**Kick-off: electric VTOL fixed-wing patrol drone**

Park wardens and pipeline patrols want an aircraft that covers ground like a small aeroplane but needs no runway. We plan 150 a year.

**Mission**
- Carry a 1 kg camera turret, 90 mm across and 125 mm tall, tapped M3 on a 20 mm square. It must stay clear of the ground through landing.
- Patrol for at least 60 minutes at 22 m/s with the turret on board.
- Run at 44.4 V on the customers' six-cell packs: 22.2 V, 22 Ah, 250 × 58 × 76 mm, 2.45 kg each.
- Carry their 900 MHz video radio (12 V, 6 W). It works on the ground too and may run no more than 30 K above the outside air.

**Limits**
- Take-off mass: 15 kg at most. Span: 2.8 m at most.
- It travels in pieces on a van rack of 1.3 × 1.0 m. Two people make it ready in 15 minutes with hand tools.
- Manoeuvres to 3 g, and vertical touchdown at 1 m/s.
- It stands for hours in full sun and on wet grass. It does not fly in rain.
- Ground crew must be able to stop all motors even if the autopilot has failed.

**Cost and making**
Aim for a factory cost of €8,000 without packs and turret. We are a light sheet and machining shop. We have no laminating room, and there is no money for large steel moulds. Assembly is by hand, by a small team.

**Design reasoning**

**Mass and load cases**

The two packs take 4.9 kg before anything else is drawn. I budget 11 kg without payload, so 12 kg at take-off. Adding up plastic skins and metal fittings gives a heavier estimate, 12.6 kg empty, so I size loads for 13.6 kg. That is 133 N of weight, 400 N at 3 g and 6.8 J at touchdown. Doubling the packs would exceed the 15 kg limit even on the budget, so endurance has to come from the wing.

**Lifting on rotors, cruising on a wing**

A pure multicopter fails on energy. Hover takes about 1.8 kW at the shafts, or 2.1 kW from the packs, and 977 Wh lasts 28 minutes. Tilting rotors would save idle mass, but each hinge must hold up to 59 N, and one jammed hinge spoils both hover and cruise. I choose four fixed lift rotors and a pusher. The price is about 1.2 kg of lift drives that idle in cruise.

**Hover drives**

The rotors stand 700 mm apart lengthwise and 794 mm across. Their 470 mm propellers clear each other by 230 mm and the fuselage by more than 80 mm. A direct-drive motor gives 59 N at 7,200 rpm and 1.4 N m. A loaded front rotor hovers on 35 N and 0.82 N m, within the motor's steady 0.95 N m.

Each rotor is canted 4 degrees about its boom. At hover that adds 35 N × sin 4° × 0.33 m = 0.81 N m of yaw moment, about as much as the propeller's own torque.

**A wing that fits the rack**

A one-piece wing cannot travel. Two halves would each be about 1.25 m plus joiners, over the limit, with the joint where bending is greatest. I use a 1,082 mm centre wing and two 712 mm outer panels.

At 3 g each side lifts 200 N, centred about 550 mm outboard of the fuselage beams: 110 N m. The 20 × 16 carbon spar sees 237 MPa if it carries this alone. At the wing seams the moment is only 34 N m. Two carbon joiners take it, the larger 12 × 10 and engaged 149 mm, at about 300 MPa. An aluminium doubler on each end rib leads it into the spar.

**Skins without laminating**

Injection moulds for shells this long are ruled out by the budget. ASA sheet formed in hollow tools suits 150 sets a year: 1 mm on wing and tail, 1.5 mm on the fuselage. Thin wing and tail skins buckle easily, so rigid foam cores back them, between ribs of laser-cut, sealed birch plywood.

ASA also grows in the sun, by about 2.5 mm over an outer panel at 40 K. Carbon does not, so the outer ribs slide on their spars. Control surfaces are routed cedar on aramid tape hinges. Pods, tips and other small shells are printed.

**Booms and tail**

Two 20 × 17 carbon tubes carry the rotors. A rear rotor at 59 N, 300 mm behind its saddle's centre, gives 17.7 N m. There the 11 mm cable hole leaves the tube about 196 mm³, so it would see 90 MPa even without the saddle's help, or 150 MPa with the tail's 15 N per boom as well. The notch effect at the hole's edge comes on top and has still to be worked out. The bore is too small for motor controllers, so these lie in the centre wing on aluminium covers that cool them.

A fixed tail would make the boom assembly 1.37 m long. Threaded couplings therefore release the inverted-V tail. Each plug is turned aluminium and is clocked when the tail is bonded to its coupled tubes.

Each control surface needs about 0.15 N m at 22 m/s, taking a hinge coefficient of 0.3. Its servo gives 0.25 N m steadily at the hinge and 0.85 at peak.

**Fuselage and payload bay**

The packs lie side by side, which sets a width of about 156 mm; their front ends reach into a latched nose. The turret hangs from a 60 × 2 mm aluminium plate. At 3 g it pulls with 30 N, or 27 MPa across the screw holes. Four captive screws hold it, turned from above with the wing off.

Four adjustable draw latches hold the wing. They pull on aluminium rails and bows that meet metal to metal, so no skin carries the pull. Two dowels locate the wing before its plugs meet.

**Landing on springs**

Each front foot absorbs about 3 J. A leg that gave only 2 mm would see 3 kN. The 7075 legs therefore hang on a hardened 42CrMo4 yoke that rocks under four rubber springs. I estimate 520 N over 11 mm with the feet held, and 300 N over 18 mm with them sliding. The rear leg is a plain 7075 plate without a spring. The remaining 0.8 J falls to it, or 0.8 kN if it gives 2 mm. The keel's tabs in the leg frame and firewall must be worked out for that before release, or the leg needs a spring.

**Pusher and cooling**

The pusher gives 0.5 N m steadily. An upright blade clears the floor by only 3 mm, so an angle sensor lets the controller park it level. Air from a belly slot passes 490 mm² of vents in the motor plate. The radio sits on a finned heat sink with its own fan, because on the ground there is no airstream.

**Power, wiring and stopping**

All five motors at peak take 5.4 kW at the shafts, or about 135 A at 90% efficiency, under a 150 A fuse. Each wing and the pusher has its own fused branch. The arming button and the control receiver's kill output are wired directly to the motor switch, past the autopilot. Lift motor leads run inside the booms and tail leads pass through the couplings.

**Assembly and service**

Frames and floors are bonded into a crutch, and the fuselage halves close round it. Outer panels are mated while the glue of the centre wing's sleeves is wet, so the joiners set their own pitch. The cruise motor comes out aft on its plate. In the field: latch the wing, couple the tail, slide on the panels, fit propellers, then packs, then nose.

**Check against the brief**

- Payload, 1 kg on the given screws: met, with 27 MPa in the plate at 3 g against a yield of about 240 MPa.
- Turret clearance: 29 mm standing. With the front feet 18 mm up, about 13 mm should remain under its front edge; to be tested.
- Voltage and packs: met, two in series give 2 × 22.2 = 44.4 V.
- 60 minutes: to be tested. After a reserve of 20% and two minutes of hover, about 710 Wh remain. At 60% drive efficiency this needs a lift-to-drag ratio of 7.
- Speed of 22 m/s: to be tested. With 0.53 m² of wing and a lift coefficient of 1.2, the loaded stall is about 18.5 m/s. That margin is thin, and it is the price of the heavier skins. A turn banked at 45 degrees already stalls at 22 m/s, and 13.6 kg can then fall on someone below. The autopilot must therefore hold turns at patrol speed to 30 degrees of bank, where the stall is 18.5 / √cos 30° = 19.9 m/s, and start the lift rotors if the airspeed in cruise sinks to 21 m/s; neither setting is in the model yet. The stall speed itself must be measured in flight before release, and both limits corrected to it.
- Radio: about 25 K over outside air by estimate, of 30 K allowed. That leaves out the sun on the closed hatch; to be tested in full sun.
- Take-off mass: not shown yet, 12 kg on budget and 13.6 kg on the heavier estimate. The latter is only 9% under the 15 kg limit, so the first complete aircraft must be weighed.
- Span: met, 2.50 m of 2.8 m.
- Van rack, 1.3 × 1.0 m: met. The largest piece, centre wing with booms, is 1,122 × 885 mm; the fuselage is 1,092 mm long.
- Ready in 15 minutes: to be tested.
- 3 g and 1 m/s touchdown: to be tested on a loaded airframe.
- Sun and wet grass: to be tested.
- Motor stop: met by the direct wiring.
- Cost: not costed; the parts and hours must be priced against €8,000 before release. Formed skins, laser-cut frames, cedar surfaces and bought drives serve it; the many bonded ribs and cores work against it.

One weak spot remains at landing. If the cruise drive fails, the pusher blade is not parked, and the ground must turn it aside. With the tail 3 degrees low, an upright blade strikes the floor. Parking after such a failure is missed: a detent has to be worked out that turns the free blade level against the motor's own magnets and does not hinder the drive in cruise. The model does not have one.

design.py (build123d, millimetres) builds the pieces and their assembly, and ends with product, the parts list, where each made piece names the folder of its shop programs. Its other words: bodies: what moves as one, the first standing still; joins: how the copies of a body hold; joints: a tree, each at 0 in the pose drawn; loops: pins that close a linkage; cables: drawn only; order: each copy with the way it comes from, and how far; show: about six seconds of the product at work; yearly: how many are made in a year; spec: the ratings, loads, sizes and flows of such a product; drives: what moves each axis; tools: tool points with their payload; balances: it walks, flies, swims or balances. Part 1 of 5:

FILE: design.py
"""X runs aft from the nose tip, y to the right wing, z up from the floor."""
import functools
import math

from build123d import *


LEFT, RIGHT = -1, 1
SIDES = (LEFT, RIGHT)
UP = (Align.CENTER, Align.CENTER, Align.MIN)
DOWN = (Align.CENTER, Align.CENTER, Align.MAX)

SKIN, HULL_WALL = 1.0, 1.5
BOND = 0.12  # glue line under a skin
SEAM = 0.18  # glue line between two skins
BED, SCALLOP = 0.18, 0.22  # glue line of frames, servo bays and hinge webs; depth of the scallops in a frame's edge
GAP = 0.4  # round hatches and at hinges
PLY, THICK_PLY = 3, 6
PLATE = 3
SEAM_TAPE, TAPE_GLUE = (20, 0.15), 0.03  # glass tape that laps the butt seams of the skins
PLAY = 0.2  # tabs in slots, tubes in ribs
ROUTER_R = 1.6  # inside corners of routed skins
M2_CLEAR, M25_CLEAR, M3_CLEAR, M4_CLEAR, CLINCH_HOLE = 2.4, 2.9, 3.4, 4.5, 4.2
TAPPER_CLEAR, TAPPER_PILOT, PILOT_DEEP = 2.5, 1.7, 10.5  # self-tapping screws 2.2

# Fuselage
HULL = (  # x, half width, keel, crown
    (0, 0, 119, 119), (20, 31, 88, 151), (64, 53, 70, 177), (112, 65, 61, 192), (160, 72, 57, 202), (230, 77, 57, 211),
    (300, 78, 60, 217), (380, 78, 64, 221), (480, 78, 64, 221), (600, 71, 73, 215), (730, 60, 83, 203), (860, 49, 93, 190),
    (917, 43, 99, 185), (955, 36, 107, 180), (978, 31, 115, 178), (1000, 27, 122, 176), (1020, 25, 124, 174), (1045, 21, 128, 170))
HULL_FULLNESS = 2.3  # 2 would be an ellipse
NOSE_X, COWL_X, COWL_END = 230, 970, 1041
FAIRING_X = (274, 735)
HATCH_AT, HATCH_SLOPE, HATCH_LONG = (861, 0, 175), 5.8, 176
HATCH_SCREW_X, HATCH_SCREW_ANGLE = (822, 868, 914), 38
SILL_DEEP, SILL_HIGH, SILL_LAP, SILL_WINDOW, SILL_LUG = 5, 4, 4, (31, 23), (14, 4, 8)  # a lug at each screw: long, deep, high
PORT_AT, PORT_SLOPE, PORT_LONG, PORT_WINDOW = (555, 0, 90), -4.2, 114, 96  # payload bay, for a camera turret of 90 x 125
PORT_SCREWS, PORT_BOSS, PORT_FRAME_W, PORT_RIM = (88, 68), (10, 6.5, 2.5), 88, 5.5  # boss of the hatch: outside, counterbore, floor
PAYLOAD_Z, PAYLOAD_PLATE, PAYLOAD_TAB, PAYLOAD_HOLES = 154, (60, 2), 40, 20  # the turret hangs from here, 29 clear of the floor
FERRULE, FERRULE_FLARE, PANEL_CAP, PANEL_STROKE = (5.5, 7, 5), (8, 0.6), (10.5, 8), 4.3  # captive panel screws M3: the ferrule's hole, body and height; its flare; the cap; how far they reach out of the plate
OUTLET_AT, OUTLET_D = (57, 18), 8  # the payload's socket lies beside the turret
BUTTON_X, BUTTON_ANGLE, BUTTON_D, BUTTON_LONG = 255, 42, 12, 16  # on the right shoulder, above the rotors and reached from the front
INLET_X, INLET_DEEP, SCREEN_X, SCREEN_ANGLE = (696, 730), 3, (684, 742), 30  # cooling air for the cruise drive
TRIM_R = 6  # ends of the air inlet
KEEL_TAPE_X, NOSE_TAPE_X = ((241, 482), (745, 896)), (25, 220)
NOSE_FRAME_X, PACK_FRAME_X, WING_FRAME_X, BAY_FRAME_X = 232, 320, 392, 486
REAR_FRAME_X, HATCH_FRAME_X, LEG_FRAME_X, FIREWALL_X = 625, 755, 900, 965
FRAME_RING, TAB = 9, 20
PACK, PACK_X, PACK_Z, PACK_R = (250, 58, 76), 165, 99, 4
FLOOR_X, FLOOR_W, STRAP_X, STRAP, STOP = 141, 96, (181, 209), (20, 1.2), (80, 30)  # both straps lie open once the nose is off
DUCT_Z, DUCT = 84, (52, 12)  # cable way under the battery floor
RISER, LEAD_WAY = (422, 474, 25), (57, 135, 26, 8)  # the packs' leads rise past the floor (x, x, y) and follow the right wall (y, z, high, wide)
BUTTON_WAY = (66, 142, 4)  # y, z, diameter
DECK_X, DECK_TAB_Y, DECK_WINDOWS = (388, 630), 25, ((402, 476), (536, 618))
TRAY_Z, TRAY_W, TRAY_TONGUE, SHELF_Z, SHELF_W = 110, (92, 84), (806, 44), 143, 60
KEEL_T, KEEL_TAB_Z = 5, (117, 123)
BOARD, BOARD_X, BOARD_HOLES, STANDOFF = (102, 90, 1.6), 682, (94, 82), 8
TERMINALS, TERMINAL_HIGH = ((-30, 37), (-4, 37)), 9  # M5, for the lugs of the packs' leads: plus, minus
DRIVE_PLUG_X, DRIVE_PLUG_Y = (-40, -27, -14), (-26, -33.2)  # XT60 for left wing, right wing and cruise drive; plus, minus
PILOT_PLUG, RADIO_PLUG, PAYLOAD_PLUG, BUTTON_PLUG, KILL_PLUG = (46, 14), (46, -14), (46, -28), (8, -40), (28, -40)  # on the power board
PILOT, PILOT_AT, PAD_T = (62, 44, 15), (450, -8), 4  # autopilot on its damping pad, across the battery floor
ESC, CRUISE_ESC_X = (67, 31, 10), 770  # motor controllers
GNSS_D, GNSS_H, GNSS_X = 40, 15, 798
RADIO, RADIO_X, RECEIVER, RECEIVER_X = (44, 30, 14), 868, (16, 34, 8), 829
SINK, SINK_FIN, SINK_FINS, SINK_PITCH = (58, 32, 2), (1.2, 12), 8, 5.3  # the radio's heat sink: base, a fin, their number and pitch
FAN, FAN_BORE, FAN_HOLES, FAN_Z = (30, 30, 10), 27.6, 24, 117  # a 30 mm fan's standard sizes
FAN_SEAT_X, FAN_SEAT_W, FAN_SEAT_WALL, FAN_BOSS = (848, LEG_FRAME_X - PLY / 2), 40, 1.6, (7, 8, 2.4)  # boss: across, deep, pilot hole
BELLY_VENT_D, BELLY_VENT_PITCH, BELLY_VENT_ANGLE = 6.5, 9, 163  # the fan's inlet, five holes on each side of the keel tape
ANTENNA_X, ANTENNA_TOP, ANTENNA_D, SMA_D = 873, 369, 9, 6.35  # SMA jack, 1/4-36 UNS
GROMMET = (12, 15, 1.2, 2.5)  # hole, flanges, their thickness, groove
BATTERY_PLUG, BATTERY_PLUG_Y = (20, 26, 13), 18
FUSE, FUSE_Z, FUSE_LEAD_Y = (54, 14, 16), 70.5, 21  # on the nose lip, in the link between the packs

# Draw latches, measured from the lever's pivot
LATCH_X, NOSE_LATCH_X, NOSE_LATCH_ANGLE = (362, 678), 241, 83
LATCH_W, LATCH_T, LATCH_WIRE, LATCH_RIVET, LATCH_PIVOT_Z, BAIL_Z = 17, 3, 1.6, 2, 6, 4.6
LATCH_TAIL, LATCH_BASE, LATCH_HOOK, LATCH_SEAM, LATCH_END = -22, -17, 12, 20, 28
LATCH_PITCH, BASE_SCREWS_X, CATCH_SCREWS_X = 9, -9.5, 24.5
BACKING, WASHER_T = (16, 7, 1.5), 0.5
BAIL_PIVOT, TRUNNION_D, BAIL_NUTS = -5, 3, (3.2, 2.6)  # behind the lever's pivot and under it, past dead centre; nut and lock nut set the draw
RAIL_T, RAIL_X, RAIL_HEAD, HARD_SEAT = 2, (-18, -3), 20, 21  # the head of a rail meets the foot of a bow at the hard seat
NOSE_LATCHES, WING_LATCHES = (0, 3), (1, 2, 4, 5)

LEG_X, LEG_T, REAR_LEG_T, LEG_LEAN = 426, 2.5, 3, 10
LEG_SCREWS = ((-22, 6), (0, 12), (22, 6))  # along the fuselage, down from the leg's top
LEG_FRONT = ((-36, 0), (-23, 14), (-15, 38), (-12, 64), (-17, 87), (-26, 101))
LEG_BACK = ((65, 102), (38, 86), (26, 66), (25, 44), (29, 25), (44, 0))
YOKE_X, YOKE_Z, YOKE_T, YOKE_R, YOKE_SLOPE = 447, 59, 2.5, 5, 32  # its upper face lies 5 under the keel
YOKE_FLAT, YOKE_ARM, YOKE_EAR = 54, 37, 22  # from the middle, and from bend to bend
YOKE_W, YOKE_WAIST, ARM_WAIST, EAR_X = 46, (36, 20, 34), (422, 18), (398, 408, 454)  # waist: wide, from y, to y; arm's waist: front edge, place; ear: front at its top and its root, rear
BUFFER, BUFFER_Y, BUFFER_PITCH, BUFFER_WAY, BUFFER_ANGLE = (16, 6.5, 24), 42, 30, 24, 148  # hollow rubber springs: outside, bore, free length; their holes in the belly
SHOULDER_SCREW, SHOULDER_HEAD, SHOULDER_THREAD, SHOULDER_CLEAR = (6, 25), (10, 4.5), (5, 9.5), 7  # ISO 7379, 6 x 25 with M5
YOKE_STRIP, STRIP_TAB, DOUBLER_T, DOUBLER_TOP = (16, 6), 12, 2, 112
REAR_LEG_FRONT = ((923, 98), (938, 76), (950, 44), (962, 0))
REAR_LEG_BACK = ((987, 0), (976, 31), (970, 69), (971, 110))
REAR_LEG_TANG, REAR_LEG_BOLTS = (928, 960, 137), ((935, 116), (935, 130), (953, 125))
SLIT_X, SLIT_R, SLIT_STANDOFF = (932, 956), 10, 4  # where the rear leg leaves the belly
KEY_HOLE = 6.5  # in the right side, for each screw of the rear leg

# Wing, measured from the leading edge and the flat underside
WING_X, WING_Z, CHORD, HALF_CENTRE = 403, 185, 232, 541
PANEL, DIHEDRAL, TIP_CAP = 712, 5.5, 22
LEADING = ((0, 0), (100, 2), (200, 4.5), (300, 8.5), (400, 16), (500, 29), (560, 42), (620, 62), (660, 81), (690, 104), (704, 124), (712, 152))
TRAILING = ((0, CHORD), (300, 225.5), (500, 217.5), (620, 212), (PANEL, 205))
HINGE_X, HINGE_Z = (178, 168), (13.5, 6.5)  # root, tip
NOSE_Z, CREST_Z, CREST_SHARE, EDGE = 5, 28, 0.43, 1.2
SWELL, SWELL_Y = 6.5, 140  # the root rises into the fairing
SPAR_X, SPAR_Z, SPAR = 55, 13.6, (20, 16)
PANEL_SPAR_X, PANEL_SPAR_Z, PANEL_SPAR = 116, 8.5, (10, 8)
JOINERS, JOINER_OUT = ((76, 16.8, 12, 150), (132, 14, 8, 122)), 152  # x, z at the seam, diameter, depth in the centre wing
ROOT_RIB_Y, PLAIN_RIB_Y, BOOM_RIB_OFF, LATCH_RIB_Y = 78, (160, 240), 27, 478
PANEL_RIB_S = (75, 148, 290, 400, 500, 590)
WEB_X, RIB_END_X, LEAD_HOLE = 180, 216, (144, 15)
NOSE_WINDOW, MAIN_WINDOW, REAR_WINDOW = (30, 10.5, 18, 9), (103, 12.5, 34, 15), (153, 9, 24, 7)  # x, z, long, high
WING_FLOOR_X, PIN_AT, PIN = (68, 135), (91, 46), (6, 16)  # the dowels find the deck before the plugs meet
BEAM_Y, BEAM_T, BEAM_SLOT, BEAM_Z, BEAM_TAIL_Z, BEAM_TAB_X = 30, 4, 4.3, (9, 29), 18, (112, 128)  # from the front latches over the spar to the rear ones
BOW_T, BOW_DEEP, BOW_SEAT_Z, BOW_PITCH, BOW_PAD, BOW_LIP = 12, 7, (22, 7), 6, 28, 4  # under the fairing, from catch to catch
BEAM_WINDOWS, FLOOR_WINDOWS = ((14, 19, 42, 8), (158, 8.5, 36, 6), (198, 7, 32, 4)), ((73, 91, 0, 44), (101, 130, 55, 30))  # in the beams: x, z, long, high; in the wing floor: x, x, y, wide
ANCHOR_X = (43.2, 68.6)
CORE_X, CORE_R, CORE_B_S, LID_CORE = 16, 4.2, 163, (128, 19.2)  # front edge, inside corners, root of the core round the servo; over the controllers: rear edge, underside
CORE_GROOVES = ((97.5, 116.5, 8), (143.5, 160.5, 6))  # for the cables: front, rear, floor
BOOM_CORE_X, BOOM_SLAB, BOOM_LID_Z = (84, 148), (5, 43), (8.5, 16.4)  # cores in a boom's bay: the lid's edges; the floor's thickness and span; the undersides of nose and lid
FLUTE, FLUTE_LAND, FLUTE_FLOOR = 15, 6, 3.5  # lighten the cores
RIB_DOUBLER_X, COMPASS, COMPASS_AT = (38, 142), (12, 6, 18), (115, 12)  # the compass lies in the right end rib
EDGE_TAPE_Y, EDGE_TAPE_U, TAIL_TAPE_U = 86, (-0.8, 0.3), 0.55
CONNECTOR, CONNECTOR_AT = (30, 10, 10), (112, 14)  # 9 + 2 contacts
ESC_BAY_AT, ESC_FRAME, ESC_COVER, ESC_WINDOW, ESC_SCREWS = (122, 305), (104, 124), (90, 114), (66, 104), (80, 84)
TONGUE_X, TONGUE_W, TONGUE_WINDOW, TONGUE_NOTCH, TONGUE_RISE = 97.5, 12, (5, 30), 7, 5
TONGUE_WEDGE = 0.6  # the catch leans 7 degrees: it takes up the tolerances of the seam and locks itself
TONGUE_Z, TONGUE_T, TONGUE_FOOT, TONGUE_SCREW_Z, TONGUE_SCREW_PITCH = 22.5, 1.5, (8, 10), 17, 6.4
SEAM_PLUG, SEAM_PLUG_AT = (10, 5, 10), (152, 9)
PITOT_TIP, PITOT_Y, PITOT_D, PITOT_POST_X = -76, -126, 4, 20
STATIC_X, NIPPLE_X, NIPPLE = -52, (26.5, 31), (2, 6)  # ring of static holes; nipples for the static and the total pressure
SENSOR, SENSOR_AT = (22, 18, 9), (-19, 16.5)  # on the left beam, ahead of the wing: open from below once the wing is off

# Booms and lift drives
BOOM_Y, BOOM_Z, BOOM, ROTOR_X, CANT = 397, 164, (20, 17), (166, 866), 4
SADDLE_X, SADDLE_LONG, SADDLE_OD, SADDLE_FLANGE, SADDLE_NECK, SADDLE_SCREWS = (31, 163), 20, 25, (44, 4), 16, 34
CABLE_HOLE, HARD_POINT = 11, (24, 6)
BUSH, BUSH_SEAT = (CABLE_HOLE, 12, 10.5), 12.1  # lines the rear saddle for the cables: bore, outside, length
MOUNT_D, MOUNT_BORE, MOUNT_TOP, MOUNT_SEAT, MOUNT_SLOT = 28, 12, 8, 1, 24.5
MOUNT_BARREL, MOUNT_SHOULDER, SPIGOT_LONG, MOUNT_NOSE = 24, 38, 30, -14
MOUNT_TAPER, MOUNT_TIP_D = 5, 22  # the front mount's nose falls away under its pod's roof
DOWEL, DOWEL_HOLE, DOWEL_AT = (1.5, 4), 1.55, 8  # clock the mounts and place the saddles on the boom
GUIDE_TOP, GUIDE_SHELF, GUIDE_LONG, LEAD_NOTCH = -0.7, (10, 1.6), 10, (9, 5, 2)  # a lift motor's lead lies on a shelf over the bell and ends in a notch of the base (from radius, wide, deep)
FRONT_POD = (  # x from the motor, half width, bottom, widest line, top
    (-66, 0, -9, -9, -9), (-60, 7.5, -14, -9, -4), (-45, 16, -18, -9, 3), (-25, 23, -20, -10, 8), (0, 26.5, -21, -10, 11.2),
    (25, 23.5, -19, -7, 11.4), (45, 15, -14, -2, 11.4), (66, 11.2, -11.2, 0, 11.2))
REAR_POD = ((0, 26, -18, -10, 11.2), (20, 23.5, -17, -8, 11.3), (35, 17, -14, -3, 11.3), (48, 12.5, -12, -1, 11.3), (64, 11.2, -11.2, 0, 11.2))
LIFT_MOTOR = dict(bell=46, high=33, base=34, stator=40, stack=20, shaft=4, bearing=(9, 4))  # 4020
CRUISE_MOTOR = dict(bell=42, high=48, base=36, stator=35, stack=30, shaft=6, bearing=(13, 5))  # 3530
MOTOR_PCD, MOTOR_FOOT, PROP_PITCH = 25, 4, 12  # four M3 on 25; propeller: two M3 at 12 round a 4 mm pilot
LIFT_BLADE = ((8, 16, 0, 3), (25, 20, 12, 4.2), (45, 33, 20, 4), (68, 46, 19, 3.6), (110, 40, 13, 3), (170, 29, 8.5, 2.2), (225, 19, 6.5, 1.5), (235, 13, 6, 1.1))  # radius, chord, pitch angle, thickness
LIFT_HUB, CLAMP_D, CLAMP_T = (26, 6), 21, 2
ROTOR_ANGLES = (44, -10, 8, -58)  # front left, front right, rear left, rear right

# Cruise drive
THRUST_Z, RING_X, RING_D = 149, (1043, 1056), 34  # an upright blade clears the floor by 3, a level one by 139: its controller parks it level, and a ground run is made with the tail raised
DRIVER_X, DRIVER_NECK, DRIVER_BORE, DRIVER_STUD, SET_SCREW_AT = 1019, 14, 21, 23, 9
PUSHER_BLADE = ((6, 11, 20, 6), (25, 17, 40, 5), (60, 25, 30, 3.6), (100, 21, 19, 2.6), (135, 13, 14, 1.6), (146, 6, 13, 1))
PUSHER_HUB, PUSHER_ANGLE, SPINNER = (20, 12), 22, (15, 22)
COWL_SCREW_X, COWL_SCREW_ANGLE, SEAT_END, SEAT_BORE = 977, 140, 982, 48  # the cowl's screws lie underneath
MOTOR_PLATE_PCD, MOTOR_PLATE_ANGLE, FIREWALL_EAR, FIREWALL_SILL, DRIVER_WAY = 51, 22, 5, 127, 6.4  # the cruise drive comes out aft on its plate
VENT_D, VENT_R, VENT_SLOT, LEAD_BUSH = 8, 13, 4.5, (6, 8)  # three vents and the lead between the motor's screws, two slots round its bell
MAGNET, ANGLE_SENSOR, SENSOR_HOLE = (6, 2.5), (16, 4), 10  # on the front end of the pusher's shaft

# Tail couplings
COUPLING_X, COLLAR, THREAD_D, THREAD_LONG = 963, (22, 8), 20, 14  # thread M20 x 1
RING_OD, RING_LONG, RING_LIP, PLUG_D, PLUG_FLANGE, SOCKET_SPIGOT = 24, 18, 2, 14, (18, 3), 28
KEEPER, KEEPER_GAP, CONTACT, CONTACT_KEY = (20, 4), 2, (10, 12), 2.4
RELIEF_D, LOCK_WASHER_T = 18.4, 1.2  # the ring squeezes the washer to 1, and so can't shake loose
TAIL_TUBE, TAIL_TUBE_END = (16, 14), 1322

# Tail, measured along the panel from the tube's axis
TAIL_ANGLE, APEX_R, SHOE_S = 38, 26, 40
TAIL_LONG = BOOM_Y / math.cos(math.radians(TAIL_ANGLE)) - APEX_R * math.tan(math.radians(TAIL_ANGLE))
TAIL_LEADING = ((0, 1238), (9, 1248), (19, 1264), (40, 1279), (77, 1290), (162, 1300), (275, 1305), (490, 1305))
TAIL_TRAILING = ((3, 1409), (10, 1422), (30, 1441), (60, 1450), (93, 1455), (224, 1465), (390, 1471), (490, 1471))
TAIL_HINGE_X, TAIL_CREST_X, TAIL_END_X, TAIL_WEDGE = (1394, 1411), 1328, 1471, 3.5
TAIL_SPAR_X, TAIL_SPAR, TAIL_SPAR_FOOT, APEX_ARM, TAIL_CABLE_X = 1318, (8, 6), 14, 60, 1338
TAIL_RIB_S = (170, 320)
TAIL_GROOVE = (14, 26, 2.5)  # for the servo lead: front and rear from the crest, floor below the middle
RAISED = 12

# Control linkages, measured from the hinge line and the underside
BEVEL, TAPE = 30, (12, 0.3)
AILERON_HORN_S, RUDDER_HORN_S, AILERON_ROD, RUDDER_ROD = 240, 255, 70, 25
SERVO, SERVO_SHAFT_X, SERVO_FACE, ARM, ARM_T = (30, 35, 10), 7, 3.5, 14, 2
SERVO_SCREWS = ((-10, -9), (10, -33))
SERVO_COVER, SERVO_FRAME, SERVO_WINDOW, SERVO_BAY_Y, COVER_SCREWS = (40, 66), (48, 80), (34, 46), -18, (24, 56)
HORN_T, HORN_TANG, HORN_DEEP, HORN_DROP = 1.5, (9, 25), 3.5, 8
CLEVIS_PIN, CLEVIS_THREAD, CLEVIS_LONG = 1.6, 9, 14


# ---------------------------------------------------------------- lines and surfaces

def sin(angle):
    return math.sin(math.radians(angle))


def cos(angle):
    return math.cos(math.radians(angle))


def tan(angle):
    return math.tan(math.radians(angle))


def steps(start, end, count):
    return [start + (end - start) * k / count for k in range(count + 1)]


def between(pair, share):
    return pair[0] + (pair[1] - pair[0]) * share


@functools.cache
def faired(rows, at):
    """The values of a table at a station, on curves that pass through its rows and never overshoot them."""
    k = max(0, min(len(rows) - 2, sum(row[0] <= at for row in rows) - 1))
    span = rows[k + 1][0] - rows[k][0]
    t = (at - rows[k][0]) / span

    def slope(row, column):
        rates = [(rows[m + 1][column] - rows[m][column]) / (rows[m + 1][0] - rows[m][0]) for m in (row - 1, row) if 0 <= m < len(rows) - 1]
        return 2 * rates[0] * rates[-1] / (rates[0] + rates[-1]) if rates[0] * rates[-1] > 0 else 0

    return [blend(rows[k][c], rows[k + 1][c], span * slope(k, c), span * slope(k + 1, c), t) for c in range(1, len(rows[0]))]


def blend(a, b, rate_a, rate_b, t):
    return (1 + 2 * t) * (1 - t) ** 2 * a + t * (1 - t) ** 2 * rate_a + t * t * (3 - 2 * t) * b + t * t * (t - 1) * rate_b


@functools.cache
def round_nosed(rows):
    """A table keyed by the root of the distance from its tip, so that the nose comes out round."""
    return tuple((math.sqrt(row[0] - rows[0][0]), *row[1:]) for row in rows)


def oval(angle, fullness):
    """Across and up on a unit section, at an angle from its crown."""
    radius = (abs(cos(angle)) ** fullness + abs(sin(angle)) ** fullness) ** (-1 / fullness)
    return radius * sin(angle), radius * cos(angle)


def hull(x, angle):
    half, keel, crown = faired(round_nosed(HULL), math.sqrt(max(x, 0)))
    across, up = oval(angle, HULL_FULLNESS)
    return Vector(x, half * across, (keel + crown) / 2 + (crown - keel) / 2 * up)


def pod(x, angle, row):
    half, bottom, widest, top = row
    neck = min(1, max(0, (half - 11.2) / 12))  # round where it meets the boom, full under the motor
    across, up = oval(angle, 2 + neck * (0 if cos(angle) > 0 else 0.8))
    return Vector(x, half * across, widest + up * (top - widest if up > 0 else widest - bottom))


def front_pod(x, angle):
    return pod(x, angle, faired(round_nosed(FRONT_POD), math.sqrt(x - FRONT_POD[0][0])))


def rear_pod(x, angle):
    return pod(x, angle, faired((*((-row[0], *row[1:]) for row in REAR_POD[:0:-1]), *REAR_POD), x))


def wing_hinge(s):
    return Vector(between(HINGE_X, s / PANEL), s, between(HINGE_Z, s / PANEL))


def panel(s, u):
    """The outer wing. u: -2 under the hinge, -1 where the flat underside begins, 0 the leading edge, 1 the crest, 2 the hinge, 3 the trailing edge."""
    (nose,), (tail,), hinge = faired(LEADING, s), faired(TRAILING, s), wing_hinge(s)
    share = (hinge.X - nose) / HINGE_X[0]
    crest_x, crest_z = nose + CREST_SHARE * (hinge.X - nose), hinge.Z + (CREST_Z - HINGE_Z[0]) * share
    chin, slope = 6 + 10 * share, (SKIN - hinge.Z) / (tail - hinge.X)
    if u < -1:
        return Vector(between((nose + chin, hinge.X), -1 - u), s, 0)
    if u < 0:
        return Vector(nose + chin * (1 - cos(90 * u)), s, NOSE_Z * (1 + sin(90 * u)))
    if u < 1:
        return Vector(between((crest_x, nose), cos(90 * u)), s, between((NOSE_Z, crest_z), sin(90 * u)))
    if u < 2:
        return Vector(between((crest_x, hinge.X), u - 1), s, blend(crest_z, hinge.Z, 0, slope * (hinge.X - crest_x), u - 1))
    return Vector(between((hinge.X, tail), u - 2), s, between((hinge.Z, SKIN), u - 2))


def centre_wing(y, u):
    """The outer wing's root section, swelling toward the fairing."""
    point = panel(0, u)
    rise = sin(90 * u) if 0 < u < 1 else cos(90 * max(0, point.X / CHORD - 0.33) / 0.67) if 1 <= u < 3 else 0
    return Vector(point.X, y, point.Z + SWELL * rise * cos(90 * min(1, abs(y) / SWELL_Y)) ** 2)


def tail_half(x):
    return EDGE / 2 + (TAIL_END_X - x) * tan(TAIL_WEDGE)


def tail_hinge(s):
    x = between(TAIL_HINGE_X, s / TAIL_LONG)
    return Vector(x, s, tail_half(x))


def tail(s, u):
    """The tail panel, symmetric about u = 0, its leading edge; 1 is the crest and 2 the hinge."""
    if abs(u) < 1:
        return Vector(between((TAIL_CREST_X, faired(TAIL_LEADING, s)[0]), cos(90 * u)), s, tail_half(TAIL_CREST_X) * sin(90 * u))
    x = between((TAIL_CREST_X, tail_hinge(s).X), abs(u) - 1)
    return Vector(x, s, math.copysign(tail_half(x), u))


def inward(surface, station, u):
    along = surface(station + 0.01, u) - surface(station - 0.01, u)
    return along.cross(surface(station, u + 1e-4) - surface(station, u - 1e-4)).normalized() * (-1 if surface is hull else 1)


def under(surface, station, u, depth):
    """The point that lies a depth under a surface, in the plane of a station."""
    if not depth:
        return surface(station, u)
    axis, at = (Vector(1, 0, 0), station - depth) if surface is hull else (Vector(0, 1, 0), station)
    for _ in range(4):
        point = surface(at, u) + inward(surface, at, u) * depth
        at += station - point.dot(axis)
    return point + axis * (station - point.dot(axis))


def line_of(surface, station, marks, depth=0, count=8):
    """A section's outline at a depth under the surface, one spline from each mark to the next."""
    edges = []
    for start, end in zip(marks, marks[1:]):
        points = [under(surface, station, u, depth) for u in steps(start, end, count)]
        nudge = (end - start) / count / 50
        ways = [(under(surface, station, u + k * 2 * nudge, depth) - under(surface, station, u + k * nudge, depth)) * 50 * k for u, k in ((start, 1), (end, -1))]
        edges.append(Edge.make_spline(points, ways, parameters=list(range(count + 1)), scale=False))
    return edges


def shut(edges, *corners):
    """An outline closed by straight lines through the corners."""
    points = [edges[-1] @ 1, *corners, edges[0] @ 0]
    return Wire([*edges, *(Edge.make_line(a, b) for a, b in zip(points, points[1:]))])


def skin(surface, stations, marks):
    """A skin of even thickness under part of a surface, from the glue line at the leading edge to the last mark."""
    bands, near = [], marks[0] / 100
    for station in stations:
        seams = [near * SEAM / 2 / abs(under(surface, station, near, depth).Z - surface(station, 0).Z) for depth in (0, SKIN)]
        outside, inside = line_of(surface, station, (seams[0], *marks)), line_of(surface, station, (*marks[::-1], seams[1]), SKIN)
        bands.append(shut([*outside, Edge.make_line(outside[-1] @ 1, inside[0] @ 0), *inside]))
    return Solid.make_loft(bands)


def half_hull(stations, depth=0, skirt=0):
    """The right half of the fuselage, solid; a skirt carries it past the centre plane."""
    sections = []
    for x in stations:
        edges = line_of(hull, x, (0, 90, 180), depth)
        sections.append(shut(edges, *([edges[-1] @ 1 + Vector(0, -skirt, -skirt / 15), edges[0] @ 0 + Vector(0, -skirt, skirt / 15)] if skirt else [])))
    return Solid.make_loft(sections)


def hull_back(stations, depth=0):
    """The fuselage above its widest line, solid."""
    return Solid.make_loft([shut(line_of(hull, x, (-90, 90), depth, 16)) for x in stations])


def tube_of(surface, stations, depth=0):
    return Solid.make_loft([Wire(line_of(surface, x, (-90, 90, 270), depth, 14)) for x in stations])


def nose_stations(start, end):
    return [start + root * root for root in steps(0.4, math.sqrt(end - start), 22)]


def panel_stations():
    """Past both ends of the skins, and closer together toward the tip, where the leading edge turns."""
    return [between((-60, PANEL - 7), 1.75 * t - 0.75 * t * t) for t in steps(0, 1, 28)]


def hull_angle(x, z):
    """The angle from the crown at which the fuselage's side has a height."""
    low, high = 0, 180
    for _ in range(30):
        middle = (low + high) / 2
        low, high = (middle, high) if hull(x, middle).Z > z else (low, middle)
    return low


# ---------------------------------------------------------------- frames of reference

def spot(place, *point):
    return (place * Pos(*point)).position


def way(place, *direction):
    return spot(place, *direction) - place.position


def facing(point, direction):
    return Plane(point, z_dir=direction).location


def on_hull(x, angle):
    """A place on the fuselage, with its z pointing out."""
    return facing(hull(x, angle), -inward(hull, x, angle))


def flipped(place):
    """The same place on the other side of the aircraft, for a piece that is symmetric about its own XZ plane."""
    origin, x, z = (Vector(v.X, -v.Y, v.Z) for v in (place.position, way(place, 1, 0, 0), way(place, 0, 0, 1)))
    return Plane(origin, x_dir=x, z_dir=z).location


UPRIGHT = Rot(90, 0, 0)  # a rib: its x aft, its y up
ACROSS = Plane.YZ.location  # a frame: its x to the right, its y up
AFT = Rot(0, 90, 0)  # a round piece: its z aft
OVER = Rot(180, 0, 0)
HALVES = {side: Pos(0, side * SEAM / 2, 0) for side in SIDES}
WING = Pos(WING_X, 0, WING_Z)
RIM = WING * Pos(0, 0, NOSE_Z) * Rot(0, math.degrees(math.atan2(NOSE_Z - SKIN, CHORD)), 0)  # parting of the centre wing and its fairing
HATCH = Pos(HATCH_AT) * Rot(0, HATCH_SLOPE, 0)
PORT = Pos(PORT_AT) * Rot(0, PORT_SLOPE, 0)
MITRE = {side: WING * Pos(0, side * HALF_CENTRE, 0) * Rot(side * DIHEDRAL / 2, 0, 0) for side in SIDES}
OUTER = {side: WING * Pos(0, side * HALF_CENTRE, 0) * Rot(side * DIHEDRAL, 0, 0) for side in SIDES}
FIN = {side: Pos(0, side * BOOM_Y, BOOM_Z) * Rot(-side * TAIL_ANGLE, 0, 0) for side in SIDES}  # its y runs to the apex on the left, from it on the right
APEX = Pos(0, 0, BOOM_Z + BOOM_Y * tan(TAIL_ANGLE) - APEX_R / cos(TAIL_ANGLE))
BOOMS = {side: Pos(0, side * BOOM_Y, BOOM_Z) for side in SIDES}
PODS = [BOOMS[side] * Pos(x, 0, 0) * Rot(-side * CANT, 0, 0) for x in ROTOR_X for side in SIDES]
MOTORS = [place * Pos(0, 0, MOUNT_SEAT) * Rot(0, 0, 180 * (k > 1)) * OVER for k, place in enumerate(PODS)]  # each lead leaves toward the wing
ROTORS = [place * Pos(0, 0, MOUNT_SEAT) * Rot(0, 0, angle) * OVER for place, angle in zip(PODS, ROTOR_ANGLES)]
MOTOR_PLATE_X = FIREWALL_X + PLATE
CRUISE = Pos(MOTOR_PLATE_X + PLATE / 2, 0, THRUST_Z) * AFT
PUSHER = CRUISE * Rot(0, 0, 90 - PUSHER_ANGLE)
MOTOR_PLATE_SPOTS = [(i * MOTOR_PLATE_PCD / 2 * cos(MOTOR_PLATE_ANGLE), THRUST_Z + k * MOTOR_PLATE_PCD / 2 * sin(MOTOR_PLATE_ANGLE)) for i in SIDES for k in SIDES]
BUTTON = on_hull(BUTTON_X, BUTTON_ANGLE)


def outboard(side):
    """Turns a tube's z along y, toward one side."""
    return Rot(-90 * side, 0, 0)


def wing_latch_place(x):
    """A latch lies on a flat, a chord of the section, with its seam mark on the fairing's rim."""
    rim = spot(RIM, x - WING_X, 0, 0).Z
    above, below = (hull_angle(x, z) for z in (rim + 9, rim - 37))
    top, bottom = hull(x, above), hull(x, below)
    up = (top - bottom).normalized()
    lengthwise = hull(x + 1, (above + below) / 2) - hull(x - 1, (above + below) / 2)
    origin = top + up * ((rim - top.Z) / up.Z - LATCH_SEAM)
    return Plane(origin, x_dir=up, z_dir=up.cross(lengthwise)).location


def nose_latch_place():
    middle = (LATCH_END + LATCH_BASE) / 2
    crest = hull(NOSE_LATCH_X - middle, NOSE_LATCH_ANGLE)
    outward = -inward(hull, crest.X, NOSE_LATCH_ANGLE)
    forward = outward.cross(Vector(0, 0, -1)).normalized()
    return Plane(crest - forward * middle, x_dir=forward, z_dir=outward).location


RIGHT_LATCHES = [nose_latch_place(), *map(wing_latch_place, LATCH_X)]
LATCHES = [*map(flipped, RIGHT_LATCHES), *RIGHT_LATCHES]  # nose, front, rear: left, then right
LATCH_BASES = [HALVES[SIDES[k // 3]] * place for k, place in enumerate(LATCHES)]
LATCH_CATCHES = [base * Pos(0, 0, -0.08) if k % 3 == 0 else place for k, (base, place) in enumerate(zip(LATCH_BASES, LATCHES))]
BASE_WALLS, CATCH_WALL = [HULL_WALL + 0.44, HULL_WALL + BED, HULL_WALL + BED] * 2, HULL_WALL + 0.5  # the nose is curved under its backing plates, which are bedded in filled epoxy
BASE_SCREWS = [(BASE_SCREWS_X + k * LATCH_PITCH / 2, 0) for k in SIDES]
CATCH_SCREWS = [(CATCH_SCREWS_X, k * LATCH_PITCH / 2) for k in SIDES]
BOW_SCREWS = [(CATCH_SCREWS_X, k * BOW_PITCH / 2) for k in SIDES]
BELLY_VENTS = [on_hull(between(FAN_SEAT_X, 0.5) + k * BELLY_VENT_PITCH, BELLY_VENT_ANGLE) for k in range(-2, 3)]
HATCH_SCREWS = [on_hull(x, side * HATCH_SCREW_ANGLE) for side in SIDES for x in HATCH_SCREW_X]


def past_bend(place, run, angle):
    """The frame on the yoke's upper face after a run along y and a bend upward."""
    return place * Pos(0, run, YOKE_R) * Rot(angle, 0, 0) * Pos(0, 0, -YOKE_R)


# The leg yoke is a cradle that stands free of the belly: flat under the keel, up along each bilge, then up the inside of the leg
YOKE, YOKE_BENDS = Pos(0, 0, YOKE_Z), (YOKE_SLOPE, 90 + LEG_LEAN - YOKE_SLOPE)
ARM_ROOT = past_bend(YOKE, YOKE_FLAT, YOKE_BENDS[0])
EAR_ROOT = past_bend(ARM_ROOT, YOKE_ARM, YOKE_BENDS[1])
EAR = EAR_ROOT * Pos(LEG_X, YOKE_EAR, -YOKE_T) * OVER  # the top of the right ear's outer face; its y runs down the leg
LEG_LONG = EAR.position.Z / cos(LEG_LEAN)
EARS = {LEFT: flipped(EAR), RIGHT: EAR}
EAR_HOLES = [EARS[side] * Pos(x, side * down, 0) for side in SIDES for x, down in LEG_SCREWS]
BUFFER_X = [YOKE_X + k * BUFFER_PITCH / 2 for k in SIDES]
BUFFERS = [YOKE * Pos(x, side * BUFFER_Y, 0) for side in SIDES for x in BUFFER_X]
BUFFER_WAYS = [on_hull(x, BUFFER_ANGLE) for x in BUFFER_X]
STRIP_Z = YOKE_Z - YOKE_T + SHOULDER_SCREW[1] + YOKE_STRIP[1] / 2  # the shoulders hold the springs at 22.5


class Control:
    """One control surface with its servo and linkage. Its frame lies on the underside, under the hinge at the horn: x aft, y along the hinge."""

    def __init__(self, name, hand, place, hinge_at, floor_at, horn_s, rod, raised=0):
        self.name, self.hand, self.rod_long = name, hand, rod
        origin, ahead = floor_at(horn_s), floor_at(horn_s + 100)
        normal = (floor_at(horn_s, 10) - origin).cross(ahead - origin).normalized()
        self.local = Plane(origin, x_dir=(ahead - origin).cross(normal), z_dir=normal).location
        self.hinge_at = lambda s: spot(self.local.inverse(), *hinge_at(s))
        self.frame = place * (self.local if hand > 0 else flipped(self.local))
        root, tip = (Vector(p.X, hand * p.Y, p.Z + TAPE[1] / 2) for p in map(self.hinge_at, (horn_s, horn_s + 100)))
        self.hinge = Plane(root, x_dir=(tip - root).cross(Vector(0, 0, hand)), z_dir=(tip - root) * hand).location  # about its z, the trailing edge goes down
        self.surface = self.frame * self.hinge * Rot(0, 0, -raised) * self.hinge.inverse()
        self.link = rod + 2 * CLEVIS_THREAD
        self.bay_x = -self.link - SERVO_SHAFT_X
        shaft = Vector(-self.link, 0, SKIN + BED + SERVO[2] / 2)
        eye = spot(self.frame.inverse() * self.surface, 0, 0, -HORN_DROP)
        reach = math.hypot(eye.X - shaft.X, eye.Z - shaft.Z)
        swing = math.degrees(math.atan2(shaft.Z - eye.Z, eye.X - shaft.X) + math.acos((ARM ** 2 + reach ** 2 - self.link ** 2) / (2 * ARM * reach)))
        self.arm = self.frame * Pos(shaft) * Rot(0, swing, 0) * (OVER if hand < 0 else Location())
        pin = shaft + Vector(cos(swing), 0, -sin(swing)) * ARM
        self.rod = self.frame * Pos(pin) * Rot(0, math.degrees(math.atan2(pin.Z - eye.Z, eye.X - pin.X)), 0)

    def in_bay(self, z):
        """For the flat pieces of the servo bay, which serve both hands turned over."""
        return self.frame * Pos(self.bay_x, 0, z) * (OVER if self.hand < 0 else Location())

    def from_below(self, x, y):
        return self.frame * Pos(self.bay_x + x, self.hand * y, BED) * OVER


def wing_floor(s, aft=0):
    return Vector(wing_hinge(s).X + aft, s, 0)


def tail_floor(s, aft=0):
    return Vector(tail_hinge(s).X + aft, s, -tail_half(tail_hinge(s).X + aft))


CONTROLS = [
    Control("left aileron", -1, OUTER[LEFT], wing_hinge, wing_floor, AILERON_HORN_S, AILERON_ROD),
    Control("right aileron", 1, OUTER[RIGHT], wing_hinge, wing_floor, AILERON_HORN_S, AILERON_ROD),
    Control("left ruddervator", 1, FIN[LEFT], tail_hinge, tail_floor, RUDDER_HORN_S, RUDDER_ROD),
    Control("right ruddervator", -1, FIN[RIGHT], tail_hinge, tail_floor, RUDDER_HORN_S, RUDDER_ROD, RAISED)]
AILERON, RUDDER = CONTROLS[1], CONTROLS[2]  # the two whose y runs with the stations


def mirrored(piece):
    with BuildPart() as other:
        add(piece)
        mirror(about=Plane.XZ, mode=Mode.REPLACE)
    return other.part


# ---------------------------------------------------------------- fuselage skins

def latch_seat(place, depth=0):
    """The shallow flat that a wing latch lies on."""
    half, ramp = LATCH_W / 2 + 2 + depth / 4, 20
    with BuildPart() as seat:
        with BuildSketch(Plane(place * Pos(LATCH_BASE - 12, 0, -depth) * ACROSS)):
            Polygon((-half, 0), (half, 0), (half + ramp, ramp / 2), (-half - ramp, ramp / 2), align=None)
        extrude(amount=LATCH_END - LATCH_BASE + 24)
    return seat.part


def holes_on(places, screws):
    return [place * Pos(*at) for place in places for at in screws]


def side_view(place, *points):
    return [(p.X, p.Z) for p in (spot(place, x, 0, z) for x, z in points)]


def wing_opening():
    """The side view of the opening that the centre wing and its fairing close."""
    front, rear, clear = FAIRING_X[0] - WING_X - 2 * GAP, FAIRING_X[1] - WING_X + 2 * GAP, -GAP
    return [*side_view(RIM, (front, 50), (front, clear), (-5, clear)), *side_view(WING, (2, clear), (CHORD + 1, clear)), *side_view(RIM, (CHORD + 9, clear), (rear, clear), (rear, 50))]


def hatch_opening():
    half = HATCH_LONG / 2 + 2 * GAP
    return side_view(HATCH, (-half, 40), (-half, -GAP), (half, -GAP), (half, 40))


def belly_opening():
    half = PORT_LONG / 2 + 2 * GAP
    return side_view(PORT, (-half, -40), (-half, 0), (half, 0), (half, -40))


def inlet_slot():
    """Its centre line, in side view."""
    return [(x, hull(x, 180).Z + INLET_DEEP - TRIM_R) for x in INLET_X]


def leg_slit():
    return [(x, hull(x, 180).Z - SLIT_STANDOFF) for x in SLIT_X]


def side_body(start, end, depth=0, skirt=0):
    with BuildPart() as body:
        add(half_hull(steps(start, end, 37), depth, skirt))
        for place in RIGHT_LATCHES[1:]:
            add(latch_seat(place, depth), mode=Mode.SUBTRACT)
    return body.part


@functools.cache
def side_shell():
    """What both sides have, drawn on the right."""
    with BuildPart() as side:
        add(side_body(NOSE_X + GAP / 2, COWL_X - GAP / 2))
        add(side_body(NOSE_X - 1, COWL_X + 1, HULL_WALL, 2), mode=Mode.SUBTRACT)
        with BuildSketch(Plane.XZ.offset(5)) as openings:
            for outline in (wing_opening(), hatch_opening(), belly_opening()[::-1]):
                Polygon(*outline, align=None)
            fillet(openings.vertices(), ROUTER_R)
            start, end = inlet_slot()
            SlotCenterPoint((Vector(start) + Vector(end)) / 2, end, 2 * TRIM_R)
        extrude(amount=-100, mode=Mode.SUBTRACT)
        with BuildSketch(Plane.XZ.offset(5)):
            start, end = leg_slit()
            SlotCenterPoint((Vector(start) + Vector(end)) / 2, end, 2 * SLIT_R)
        extrude(amount=-5 - REAR_LEG_T / 2, mode=Mode.SUBTRACT)
        with Locations(*holes_on(RIGHT_LATCHES, BASE_SCREWS)):
            Cylinder(M25_CLEAR / 2, 8, mode=Mode.SUBTRACT)
        with Locations(*BUFFER_WAYS):
            Cylinder(BUFFER_WAY / 2, 12, mode=Mode.SUBTRACT)
        with Locations(*BELLY_VENTS):
            Cylinder(BELLY_VENT_D / 2, 8, mode=Mode.SUBTRACT)
    return side.part


def make_right_side():
    with BuildPart() as side:
        add(side_shell())
        with Locations(BUTTON):
            Cylinder(BUTTON_D / 2 + 0.1, 8, mode=Mode.SUBTRACT)
        with BuildSketch(Plane.XZ):
            with Locations(*REAR_LEG_BOLTS):
                Circle(KEY_HOLE / 2)
        extrude(amount=-100, mode=Mode.SUBTRACT)
    return side.part


def make_left_side():
    return mirrored(side_shell())


@functools.cache
def make_right_nose():
    with BuildPart() as nose:
        add(half_hull(nose_stations(0, FAIRING_X[0])))
        split(bisect_by=Plane.YZ.offset(NOSE_X - GAP / 2), keep=Keep.BOTTOM)
        add(half_hull(nose_stations(HULL_WALL, FAIRING_X[0]), HULL_WALL, 2), mode=Mode.SUBTRACT)
        with Locations(*holes_on(RIGHT_LATCHES[:1], CATCH_SCREWS)):
            Cylinder(M25_CLEAR / 2, 8, mode=Mode.SUBTRACT)
    return nose.part


def make_left_nose():
    return mirrored(make_right_nose())


def hatch_body(depth=0):
    return HATCH.inverse() * hull_back(steps(HATCH_AT[0] - HATCH_LONG / 2 - 16, COWL_X, 14), depth)


def antenna_hole():
    return HATCH.inverse() * Pos(hull(ANTENNA_X, 0))


def make_radio_hatch():
    with BuildPart() as hatch:
        Box(HATCH_LONG, 120, 40, align=(Align.CENTER, Align.CENTER, Align.MIN))
        add(hatch_body(), mode=Mode.INTERSECT)
        add(hatch_body(HULL_WALL), mode=Mode.SUBTRACT)
        with Locations(*[HATCH.inverse() * place for place in HATCH_SCREWS]):
            Cylinder(TAPPER_CLEAR / 2, 8, mode=Mode.SUBTRACT)
        with Locations(antenna_hole()):
            Cylinder(GROMMET[0] / 2, 12, mode=Mode.SUBTRACT)
    return hatch.part


def make_hatch_sill():
    """Bonded under the opening's rim; takes the hatch screws"""
    half, (front, rear) = HATCH_LONG / 2 - SILL_LAP / 2, SILL_WINDOW
    foot = section(hatch_body(HULL_WALL + 0.7), Plane.XY.offset(-SILL_DEEP))  # blunts the lower edge
    (long, deep, high), lugs = SILL_LUG, [(HATCH.inverse() * place).position for place in HATCH_SCREWS]
    with BuildPart() as sill:
        with BuildSketch(Plane.XY.offset(-SILL_DEEP)) as plan:
            Rectangle(HATCH_LONG + 2 * SILL_LAP, 120)
            Polygon((-half, -front), (half, -rear), (half, rear), (-half, front), align=None, mode=Mode.SUBTRACT)
            fillet(plan.vertices(), 4)
        extrude(amount=SILL_DEEP + SILL_HIGH)
        with BuildSketch(Plane.XY.offset(-SILL_DEEP)):
            with Locations(*[(lug.X, math.copysign(between(SILL_WINDOW, 0.5 + lug.X / 2 / half) + deep, lug.Y)) for lug in lugs]):
                RectangleRounded(long, 4 * deep, 2)
        extrude(amount=SILL_DEEP + high)
        add(hatch_body(HULL_WALL + BOND + 0.02), mode=Mode.INTERSECT)
        extrude(foot, amount=SILL_DEEP + high + 1, dir=(0, 0, 1), both=True, mode=Mode.INTERSECT)
        with Locations(*[HATCH.inverse() * place for place in HATCH_SCREWS]):
            Cylinder(TAPPER_PILOT / 2, 2 * PILOT_DEEP, mode=Mode.SUBTRACT)
    return sill.part


PORT_SPOTS = [(i * PORT_SCREWS[0] / 2, k * PORT_SCREWS[1] / 2) for i in SIDES for k in SIDES]


def belly_body(depth=0):
    return PORT.inverse() * Solid.make_loft([shut(line_of(hull, x, (90, 270), depth, 16)) for x in steps(BAY_FRAME_X, REAR_FRAME_X, 8)])

def make_belly_hatch():
    """Shuts the payload bay while no turret is carried"""
    boss, counterbore, floor = PORT_BOSS
    with BuildPart() as bosses:
        with Locations(*PORT_SPOTS):
            Cylinder(boss / 2, 30, align=DOWN)
        add(belly_body(HULL_WALL / 2), mode=Mode.INTERSECT)
    with BuildPart() as hatch:
        with Locations((0, 0, -GAP)):
            Box(PORT_LONG, 140, 40, align=DOWN)
        add(belly_body(), mode=Mode.INTERSECT)
        add(belly_body(HULL_WALL), mode=Mode.SUBTRACT)
        add(bosses.part)
        with Locations(*PORT_SPOTS):
            Cylinder(M3_CLEAR / 2, 30, align=DOWN, mode=Mode.SUBTRACT)
            with Locations((0, 0, -floor)):
                Cylinder(counterbore / 2, 30, align=DOWN, mode=Mode.SUBTRACT)
    return hatch.part


def band(surface, station, marks, near, far):
    """The section of a tape that lies between two depths under a surface; a negative depth is above it."""
    first, second = line_of(surface, station, marks, near, 6), line_of(surface, station, marks[::-1], far, 6)
    return shut([*first, Edge.make_line(first[-1] @ 1, second[0] @ 0), *second])


def seam_tape(stations, angle, glue=2 * TAPE_GLUE):
    """Inside the fuselage, across the seam of its halves"""
    (wide, thick), near, sections = SEAM_TAPE, HULL_WALL + glue, []
    for x in stations:
        half = math.degrees(math.atan2(wide / 2, hull(x, 90).Y))
        sections.append(Face(band(hull, x, (angle - half, angle + half), near, near + thick)))
    with BuildPart() as tape:
        loft(sections)
    return tape.part


def make_front_keel_tape():
    return seam_tape(steps(*KEEL_TAPE_X[0], 14), 180)


def make_rear_keel_tape():
    return seam_tape(steps(*KEEL_TAPE_X[1], 8), 180)


def make_nose_keel_tape():
    return seam_tape(steps(*NOSE_TAPE_X, 24), 180, BOND)


def make_nose_crown_tape():
    return seam_tape(steps(*NOSE_TAPE_X, 24), 0, BOND)


def make_inlet_screen():
    near = HULL_WALL + BOND
    with BuildPart() as screen:
        loft([Face(band(hull, x, (180 - SCREEN_ANGLE, 180 + SCREEN_ANGLE), near, near + 0.3)) for x in steps(*SCREEN_X, 3)])
        with BuildSketch():
            with Locations((between(SCREEN_X, 0.5), 0)), GridLocations(6, 6, 8, 7):
                Rectangle(5, 5)
        extrude(amount=TRAY_Z, mode=Mode.SUBTRACT)
    return screen.part


COWL_SCREWS = [on_hull(COWL_SCREW_X, angle) for angle in (-COWL_SCREW_ANGLE, COWL_SCREW_ANGLE)]


def make_tail_cowl():
    """Its end is open round the propeller driver, where the cooling air leaves."""
    start = COWL_X + GAP / 2
    with BuildPart() as cowl:
        add(tube_of(hull, steps(start, COWL_END, 10)))
        add(tube_of(hull, steps(start - 1, COWL_END + 1, 10), HULL_WALL), mode=Mode.SUBTRACT)
        with Locations(*COWL_SCREWS):
            Cylinder(TAPPER_CLEAR / 2, 8, mode=Mode.SUBTRACT)
        with BuildSketch(Plane.XY.offset(100)):  # louvres underneath
            with Locations((1015, 0)), GridLocations(0, 7, 1, 3):
                SlotOverall(26, 4)
        extrude(amount=35, mode=Mode.SUBTRACT)
    return cowl.part


def make_cowl_seat():
    """A cone on the motor plate that centres the cowl and takes its screws"""
    start = COWL_X + GAP / 2
    with BuildPart() as seat:
        add(tube_of(hull, steps(start, SEAT_END, 3), HULL_WALL + BOND))
        with BuildSketch(Plane.YZ.offset(CRUISE.position.X)):
            add(hull_section(COWL_X, HULL_WALL + GAP))
        extrude(amount=start - CRUISE.position.X + 1)
        with BuildSketch(Plane.YZ.offset(CRUISE.position.X)):
            with Locations((0, THRUST_Z)):
                Circle(SEAT_BORE / 2)
            with Locations(*MOTOR_PLATE_SPOTS):
                Circle(DRIVER_WAY / 2)
        extrude(amount=SEAT_END - FIREWALL_X, mode=Mode.SUBTRACT)
        with Locations(*COWL_SCREWS):
            Cylinder(TAPPER_PILOT / 2, 3 * PILOT_DEEP, mode=Mode.SUBTRACT)
    return seat.part


# ---------------------------------------------------------------- wing skins

def mitre_line(sign, marks=(0, 0.25, 0.55, 1, 1.5, 2, 3)):
    """The plan of an upper skin's edge at the wing seam, which leans by half the dihedral."""
    points = [(p.X, sign * (p.Z * tan(DIHEDRAL / 2) + GAP / 2)) for p in (panel(0, u) for u in marks)]
    return [(-10, points[0][1]), *points[1:], (CHORD + 10, points[-1][1])]


def centre_top_body(depth=0, reach=0, skirt=2):
    """Wing and fairing as one solid, in the frame of their rim. Its trailing edge is a scarf that is bonded on the lower skin."""
    sections = []
    for y in steps(-HALF_CENTRE - 1 - reach, HALF_CENTRE + 1 + reach, 44):
        edges = line_of(centre_wing, y, (0, 1, 2, 3), depth, 6)
        sections.append(shut(edges, edges[-1] @ 1 + Vector(skirt / 2, 0, -skirt), edges[0] @ 0 + Vector(-skirt / 15, 0, -skirt - NOSE_Z + SKIN)))
    with BuildPart() as body:
        add(hull_back(steps(FAIRING_X[0] - 4 - reach, FAIRING_X[1] + 4 + reach, 24), depth))
        for place in (*LATCHES[1:3], *LATCHES[4:]):
            add(latch_seat(place, depth), mode=Mode.SUBTRACT)
        add(WING * Solid.make_loft(sections))
    return RIM.inverse() * body.part


def centre_end(side):
    return [(x, side * (HALF_CENTRE + y)) for x, y in mitre_line(-1)]


def fairing_holes():
    return [RIM.inverse() * place for place in holes_on((*LATCHES[1:3], *LATCHES[4:]), BOW_SCREWS)]


def pitot_notch():
    with BuildSketch() as notch:
        with Locations((-PITOT_D, PITOT_Y)):
            SlotCenterToCenter(2 * PITOT_D + 2, PITOT_D + 0.4)
    return notch.sketch


def tongue_notches():
    """The wing latches' windows reach across the seams."""
    with BuildSketch() as notches:
        with Locations(*[(TONGUE_X, side * HALF_CENTRE) for side in SIDES]):
            RectangleRounded(TONGUE_W + 3, 2 * TONGUE_NOTCH, 2.2)
    return notches.sketch


def make_centre_top():
    front, rear = (x - WING_X for x in FAIRING_X)
    right, left = centre_end(RIGHT), centre_end(LEFT)
    with BuildPart() as top:
        with BuildSketch(Plane.XY.offset(SEAM / 2)):
            Polygon((front, left[0][1]), *left, (rear, left[-1][1]), (rear, right[-1][1]), *right[::-1], (front, right[0][1]), align=None)
            add([pitot_notch(), tongue_notches()], mode=Mode.SUBTRACT)
        extrude(amount=50)
        add(centre_top_body(), mode=Mode.INTERSECT)
        add(centre_top_body(SKIN), mode=Mode.SUBTRACT)
        with Locations(*fairing_holes()):
            Cylinder(M25_CLEAR / 2, 8, mode=Mode.SUBTRACT)
    return top.part


SADDLE_SPOTS = [(x, side * BOOM_Y) for side in SIDES for x in SADDLE_X]
HARD_POINT_HOLES = [(x, y + k * SADDLE_SCREWS / 2) for x, y in SADDLE_SPOTS for k in SIDES]
ESC_BAYS = [(ESC_BAY_AT[0], side * ESC_BAY_AT[1]) for side in SIDES]
PINS = [(PIN_AT[0], side * PIN_AT[1]) for side in SIDES]
CONNECTORS = [(CONNECTOR_AT[0], side * CONNECTOR_AT[1]) for side in SIDES]


def centre_floor_openings():
    with BuildSketch() as openings:
        with Locations(*ESC_BAYS):
            RectangleRounded(ESC_COVER[0] + GAP, ESC_COVER[1] + GAP, 4)
        with Locations(*CONNECTORS):
            RectangleRounded(CONNECTOR[0] + 2, CONNECTOR[1] + 2, 2)
        with Locations(*SADDLE_SPOTS[1::2]):
            Circle(CABLE_HOLE / 2)
    return openings.sketch


def make_centre_bottom():
    half = HALF_CENTRE - GAP
    with BuildPart() as bottom:
        outside, inside = line_of(centre_wing, -half, (0, -1)), line_of(centre_wing, -half, (-1, 0), SKIN)
        corners = [outside[0] @ 1, Vector(CHORD, -half, 0), Vector(CHORD, -half, SKIN), inside[0] @ 0]
        section = shut([*outside, *(Edge.make_line(a, b) for a, b in zip(corners, corners[1:])), *inside])
        loft([Face(Pos(0, y, 0) * section) for y in steps(0, 2 * half, 30)])
        split(bisect_by=Plane.XY.offset(NOSE_Z - SEAM / 2), keep=Keep.BOTTOM)
        extrude(centre_floor_openings(), amount=10, both=True, mode=Mode.SUBTRACT)
        extrude(pitot_notch(), amount=10, both=True, mode=Mode.SUBTRACT)
        with Locations(*HARD_POINT_HOLES):
            Cylinder(M4_CLEAR / 2, 8, mode=Mode.SUBTRACT)
        with Locations(*PINS):
            Cylinder(PIN[0] / 2 + 0.25, 8, mode=Mode.SUBTRACT)
    return bottom.part


SKIN_END = PANEL - TIP_CAP


def hinge_edge(hinge_at, start, end):
    return [(hinge_at(s).X - GAP, s) for s in (start, end)]


def panel_plan(top):
    """The trim line of an outer skin: along the seam, then out along the hinge."""
    root = [p for p in mitre_line(1) if p[0] < HINGE_X[0] - 1] if top else [(-10, GAP)]
    return [*root, *hinge_edge(wing_hinge, mitre_line(1)[-3][1] if top else GAP, SKIN_END), (-10, SKIN_END)]


def tongue_window():
    with BuildSketch() as window:
        with Locations((TONGUE_X, sum(TONGUE_WINDOW) / 2)):
            RectangleRounded(TONGUE_W + 3, TONGUE_WINDOW[1] - TONGUE_WINDOW[0], ROUTER_R)
    return window.sketch


def servo_opening(control):
    """Seen square to the panel"""
    centre, along = spot(control.local, control.bay_x, SERVO_BAY_Y, 0), way(control.local, 1, 0, 0)
    with BuildSketch() as opening:
        with Locations((centre.X, centre.Y)):
            RectangleRounded(SERVO_COVER[0] + GAP, SERVO_COVER[1] + GAP, 4, rotation=math.degrees(math.atan2(along.Y, along.X)))
    return opening.sketch


@functools.cache
def make_right_panel_top():
    with BuildPart() as top:
        with BuildSketch():
            Polygon(*panel_plan(True), align=None)
            add(tongue_window(), mode=Mode.SUBTRACT)
        extrude(amount=2 * CREST_Z)
        add(skin(panel, panel_stations(), (1, 2.05)), mode=Mode.INTERSECT)
    return top.part


@functools.cache
def make_right_panel_bottom():
    with BuildPart() as bottom:
        with BuildSketch(Plane.XY.offset(NOSE_Z + 1)):
            Polygon(*panel_plan(False), align=None)
            add(servo_opening(AILERON), mode=Mode.SUBTRACT)
        extrude(amount=-2 * NOSE_Z)
        add(skin(panel, panel_stations(), (-1, -2.05)), mode=Mode.INTERSECT)
    return bottom.part


def make_left_panel_top():
    return mirrored(make_right_panel_top())


def make_left_panel_bottom():
    return mirrored(make_right_panel_bottom())


def edge_tape(surface, stations, marks, start, end):
    """Wraps a leading edge and laps the seam of its two skins; faired in with the paint"""
    with BuildPart() as tape:
        loft([Face(band(surface, station, marks, -TAPE_GLUE, -TAPE_GLUE - SEAM_TAPE[1])) for station in stations])
        split(bisect_by=Plane.XZ.offset(-start), keep=Keep.BOTTOM)
        split(bisect_by=Plane.XZ.offset(-end), keep=Keep.TOP)
    return tape.part


@functools.cache
def make_right_centre_tape():
    return edge_tape(centre_wing, steps(ROOT_RIB_Y, HALF_CENTRE, 20), (EDGE_TAPE_U[0], 0, EDGE_TAPE_U[1]), EDGE_TAPE_Y, HALF_CENTRE - 2)


def make_left_centre_tape():
    with BuildPart() as tape:
        add(mirrored(make_right_centre_tape()))
        with Locations(Pos(0, PITOT_Y, NOSE_Z) * AFT):
            Cylinder(PITOT_D / 2 + 0.1, 10, mode=Mode.SUBTRACT)
    return tape.part


@functools.cache
def make_right_panel_tape():
    return edge_tape(panel, panel_stations(), (EDGE_TAPE_U[0], 0, EDGE_TAPE_U[1]), 2, SKIN_END - 2)


def make_left_panel_tape():
    return mirrored(make_right_panel_tape())


@functools.cache
def make_right_tip():
    sections = []
    for t in steps(0, 1, 7):
        s = between((SKIN_END + SEAM, PANEL), sin(90 * t) * 0.7 + 0.3 * t)
        hinge, slim = wing_hinge(s), 1 - 0.6 * t ** 3
        edges = line_of(lambda s, u: Vector((p := panel(s, u)).X, s, between((hinge.Z / 2, p.Z), slim)), s, (-2, -1, 0, 1, 2), count=4)
        sections.append(Face(shut(edges)))
    with BuildPart() as tip:
        loft(sections)
        split(bisect_by=Plane(AILERON.local * Pos(-GAP, 0, 0) * ACROSS), keep=Keep.BOTTOM)
    return tip.part


def make_left_tip():
    return mirrored(make_right_tip())


def control_surface(control, trailing, stations):
    """A wedge with a flat underside and a bevel under the hinge."""
    sections = []
    for s in stations:
        hinge = control.hinge_at(s)
        chord = faired(trailing, s)[0] - spot(control.local, hinge.X, hinge.Y, 0).X
        corners = [(GAP, hinge.Z - 0.1), (GAP, hinge.Z - 1), (GAP + (hinge.Z - 1) * tan(BEVEL), 0), (chord, 0), (chord, EDGE)]
        sections.append(Face(Wire.make_polygon([(x + hinge.X, hinge.Y, z) for x, z in corners])))
    with BuildPart() as surface:
        loft(sections)
        with BuildSketch():  # slot for the horn
            with Locations((sum(HORN_TANG) / 2, 0)):
                SlotCenterToCenter(HORN_TANG[1] - HORN_TANG[0], HORN_T + 0.1)
        extrude(amount=HORN_DEEP, mode=Mode.SUBTRACT)
    return surface.part


@functools.cache
def make_right_aileron():
    return control_surface(AILERON, TRAILING, steps(2.5, PANEL, 12))


def make_left_aileron():
    return mirrored(make_right_aileron())


@functools.cache
def make_left_ruddervator():
    return control_surface(RUDDER, TAIL_TRAILING, [between((4, TAIL_LONG - 4), 0.04 * t + 0.96 * t ** 3) for t in steps(0, 1, 24)])


def make_right_ruddervator():
    return mirrored(make_left_ruddervator())
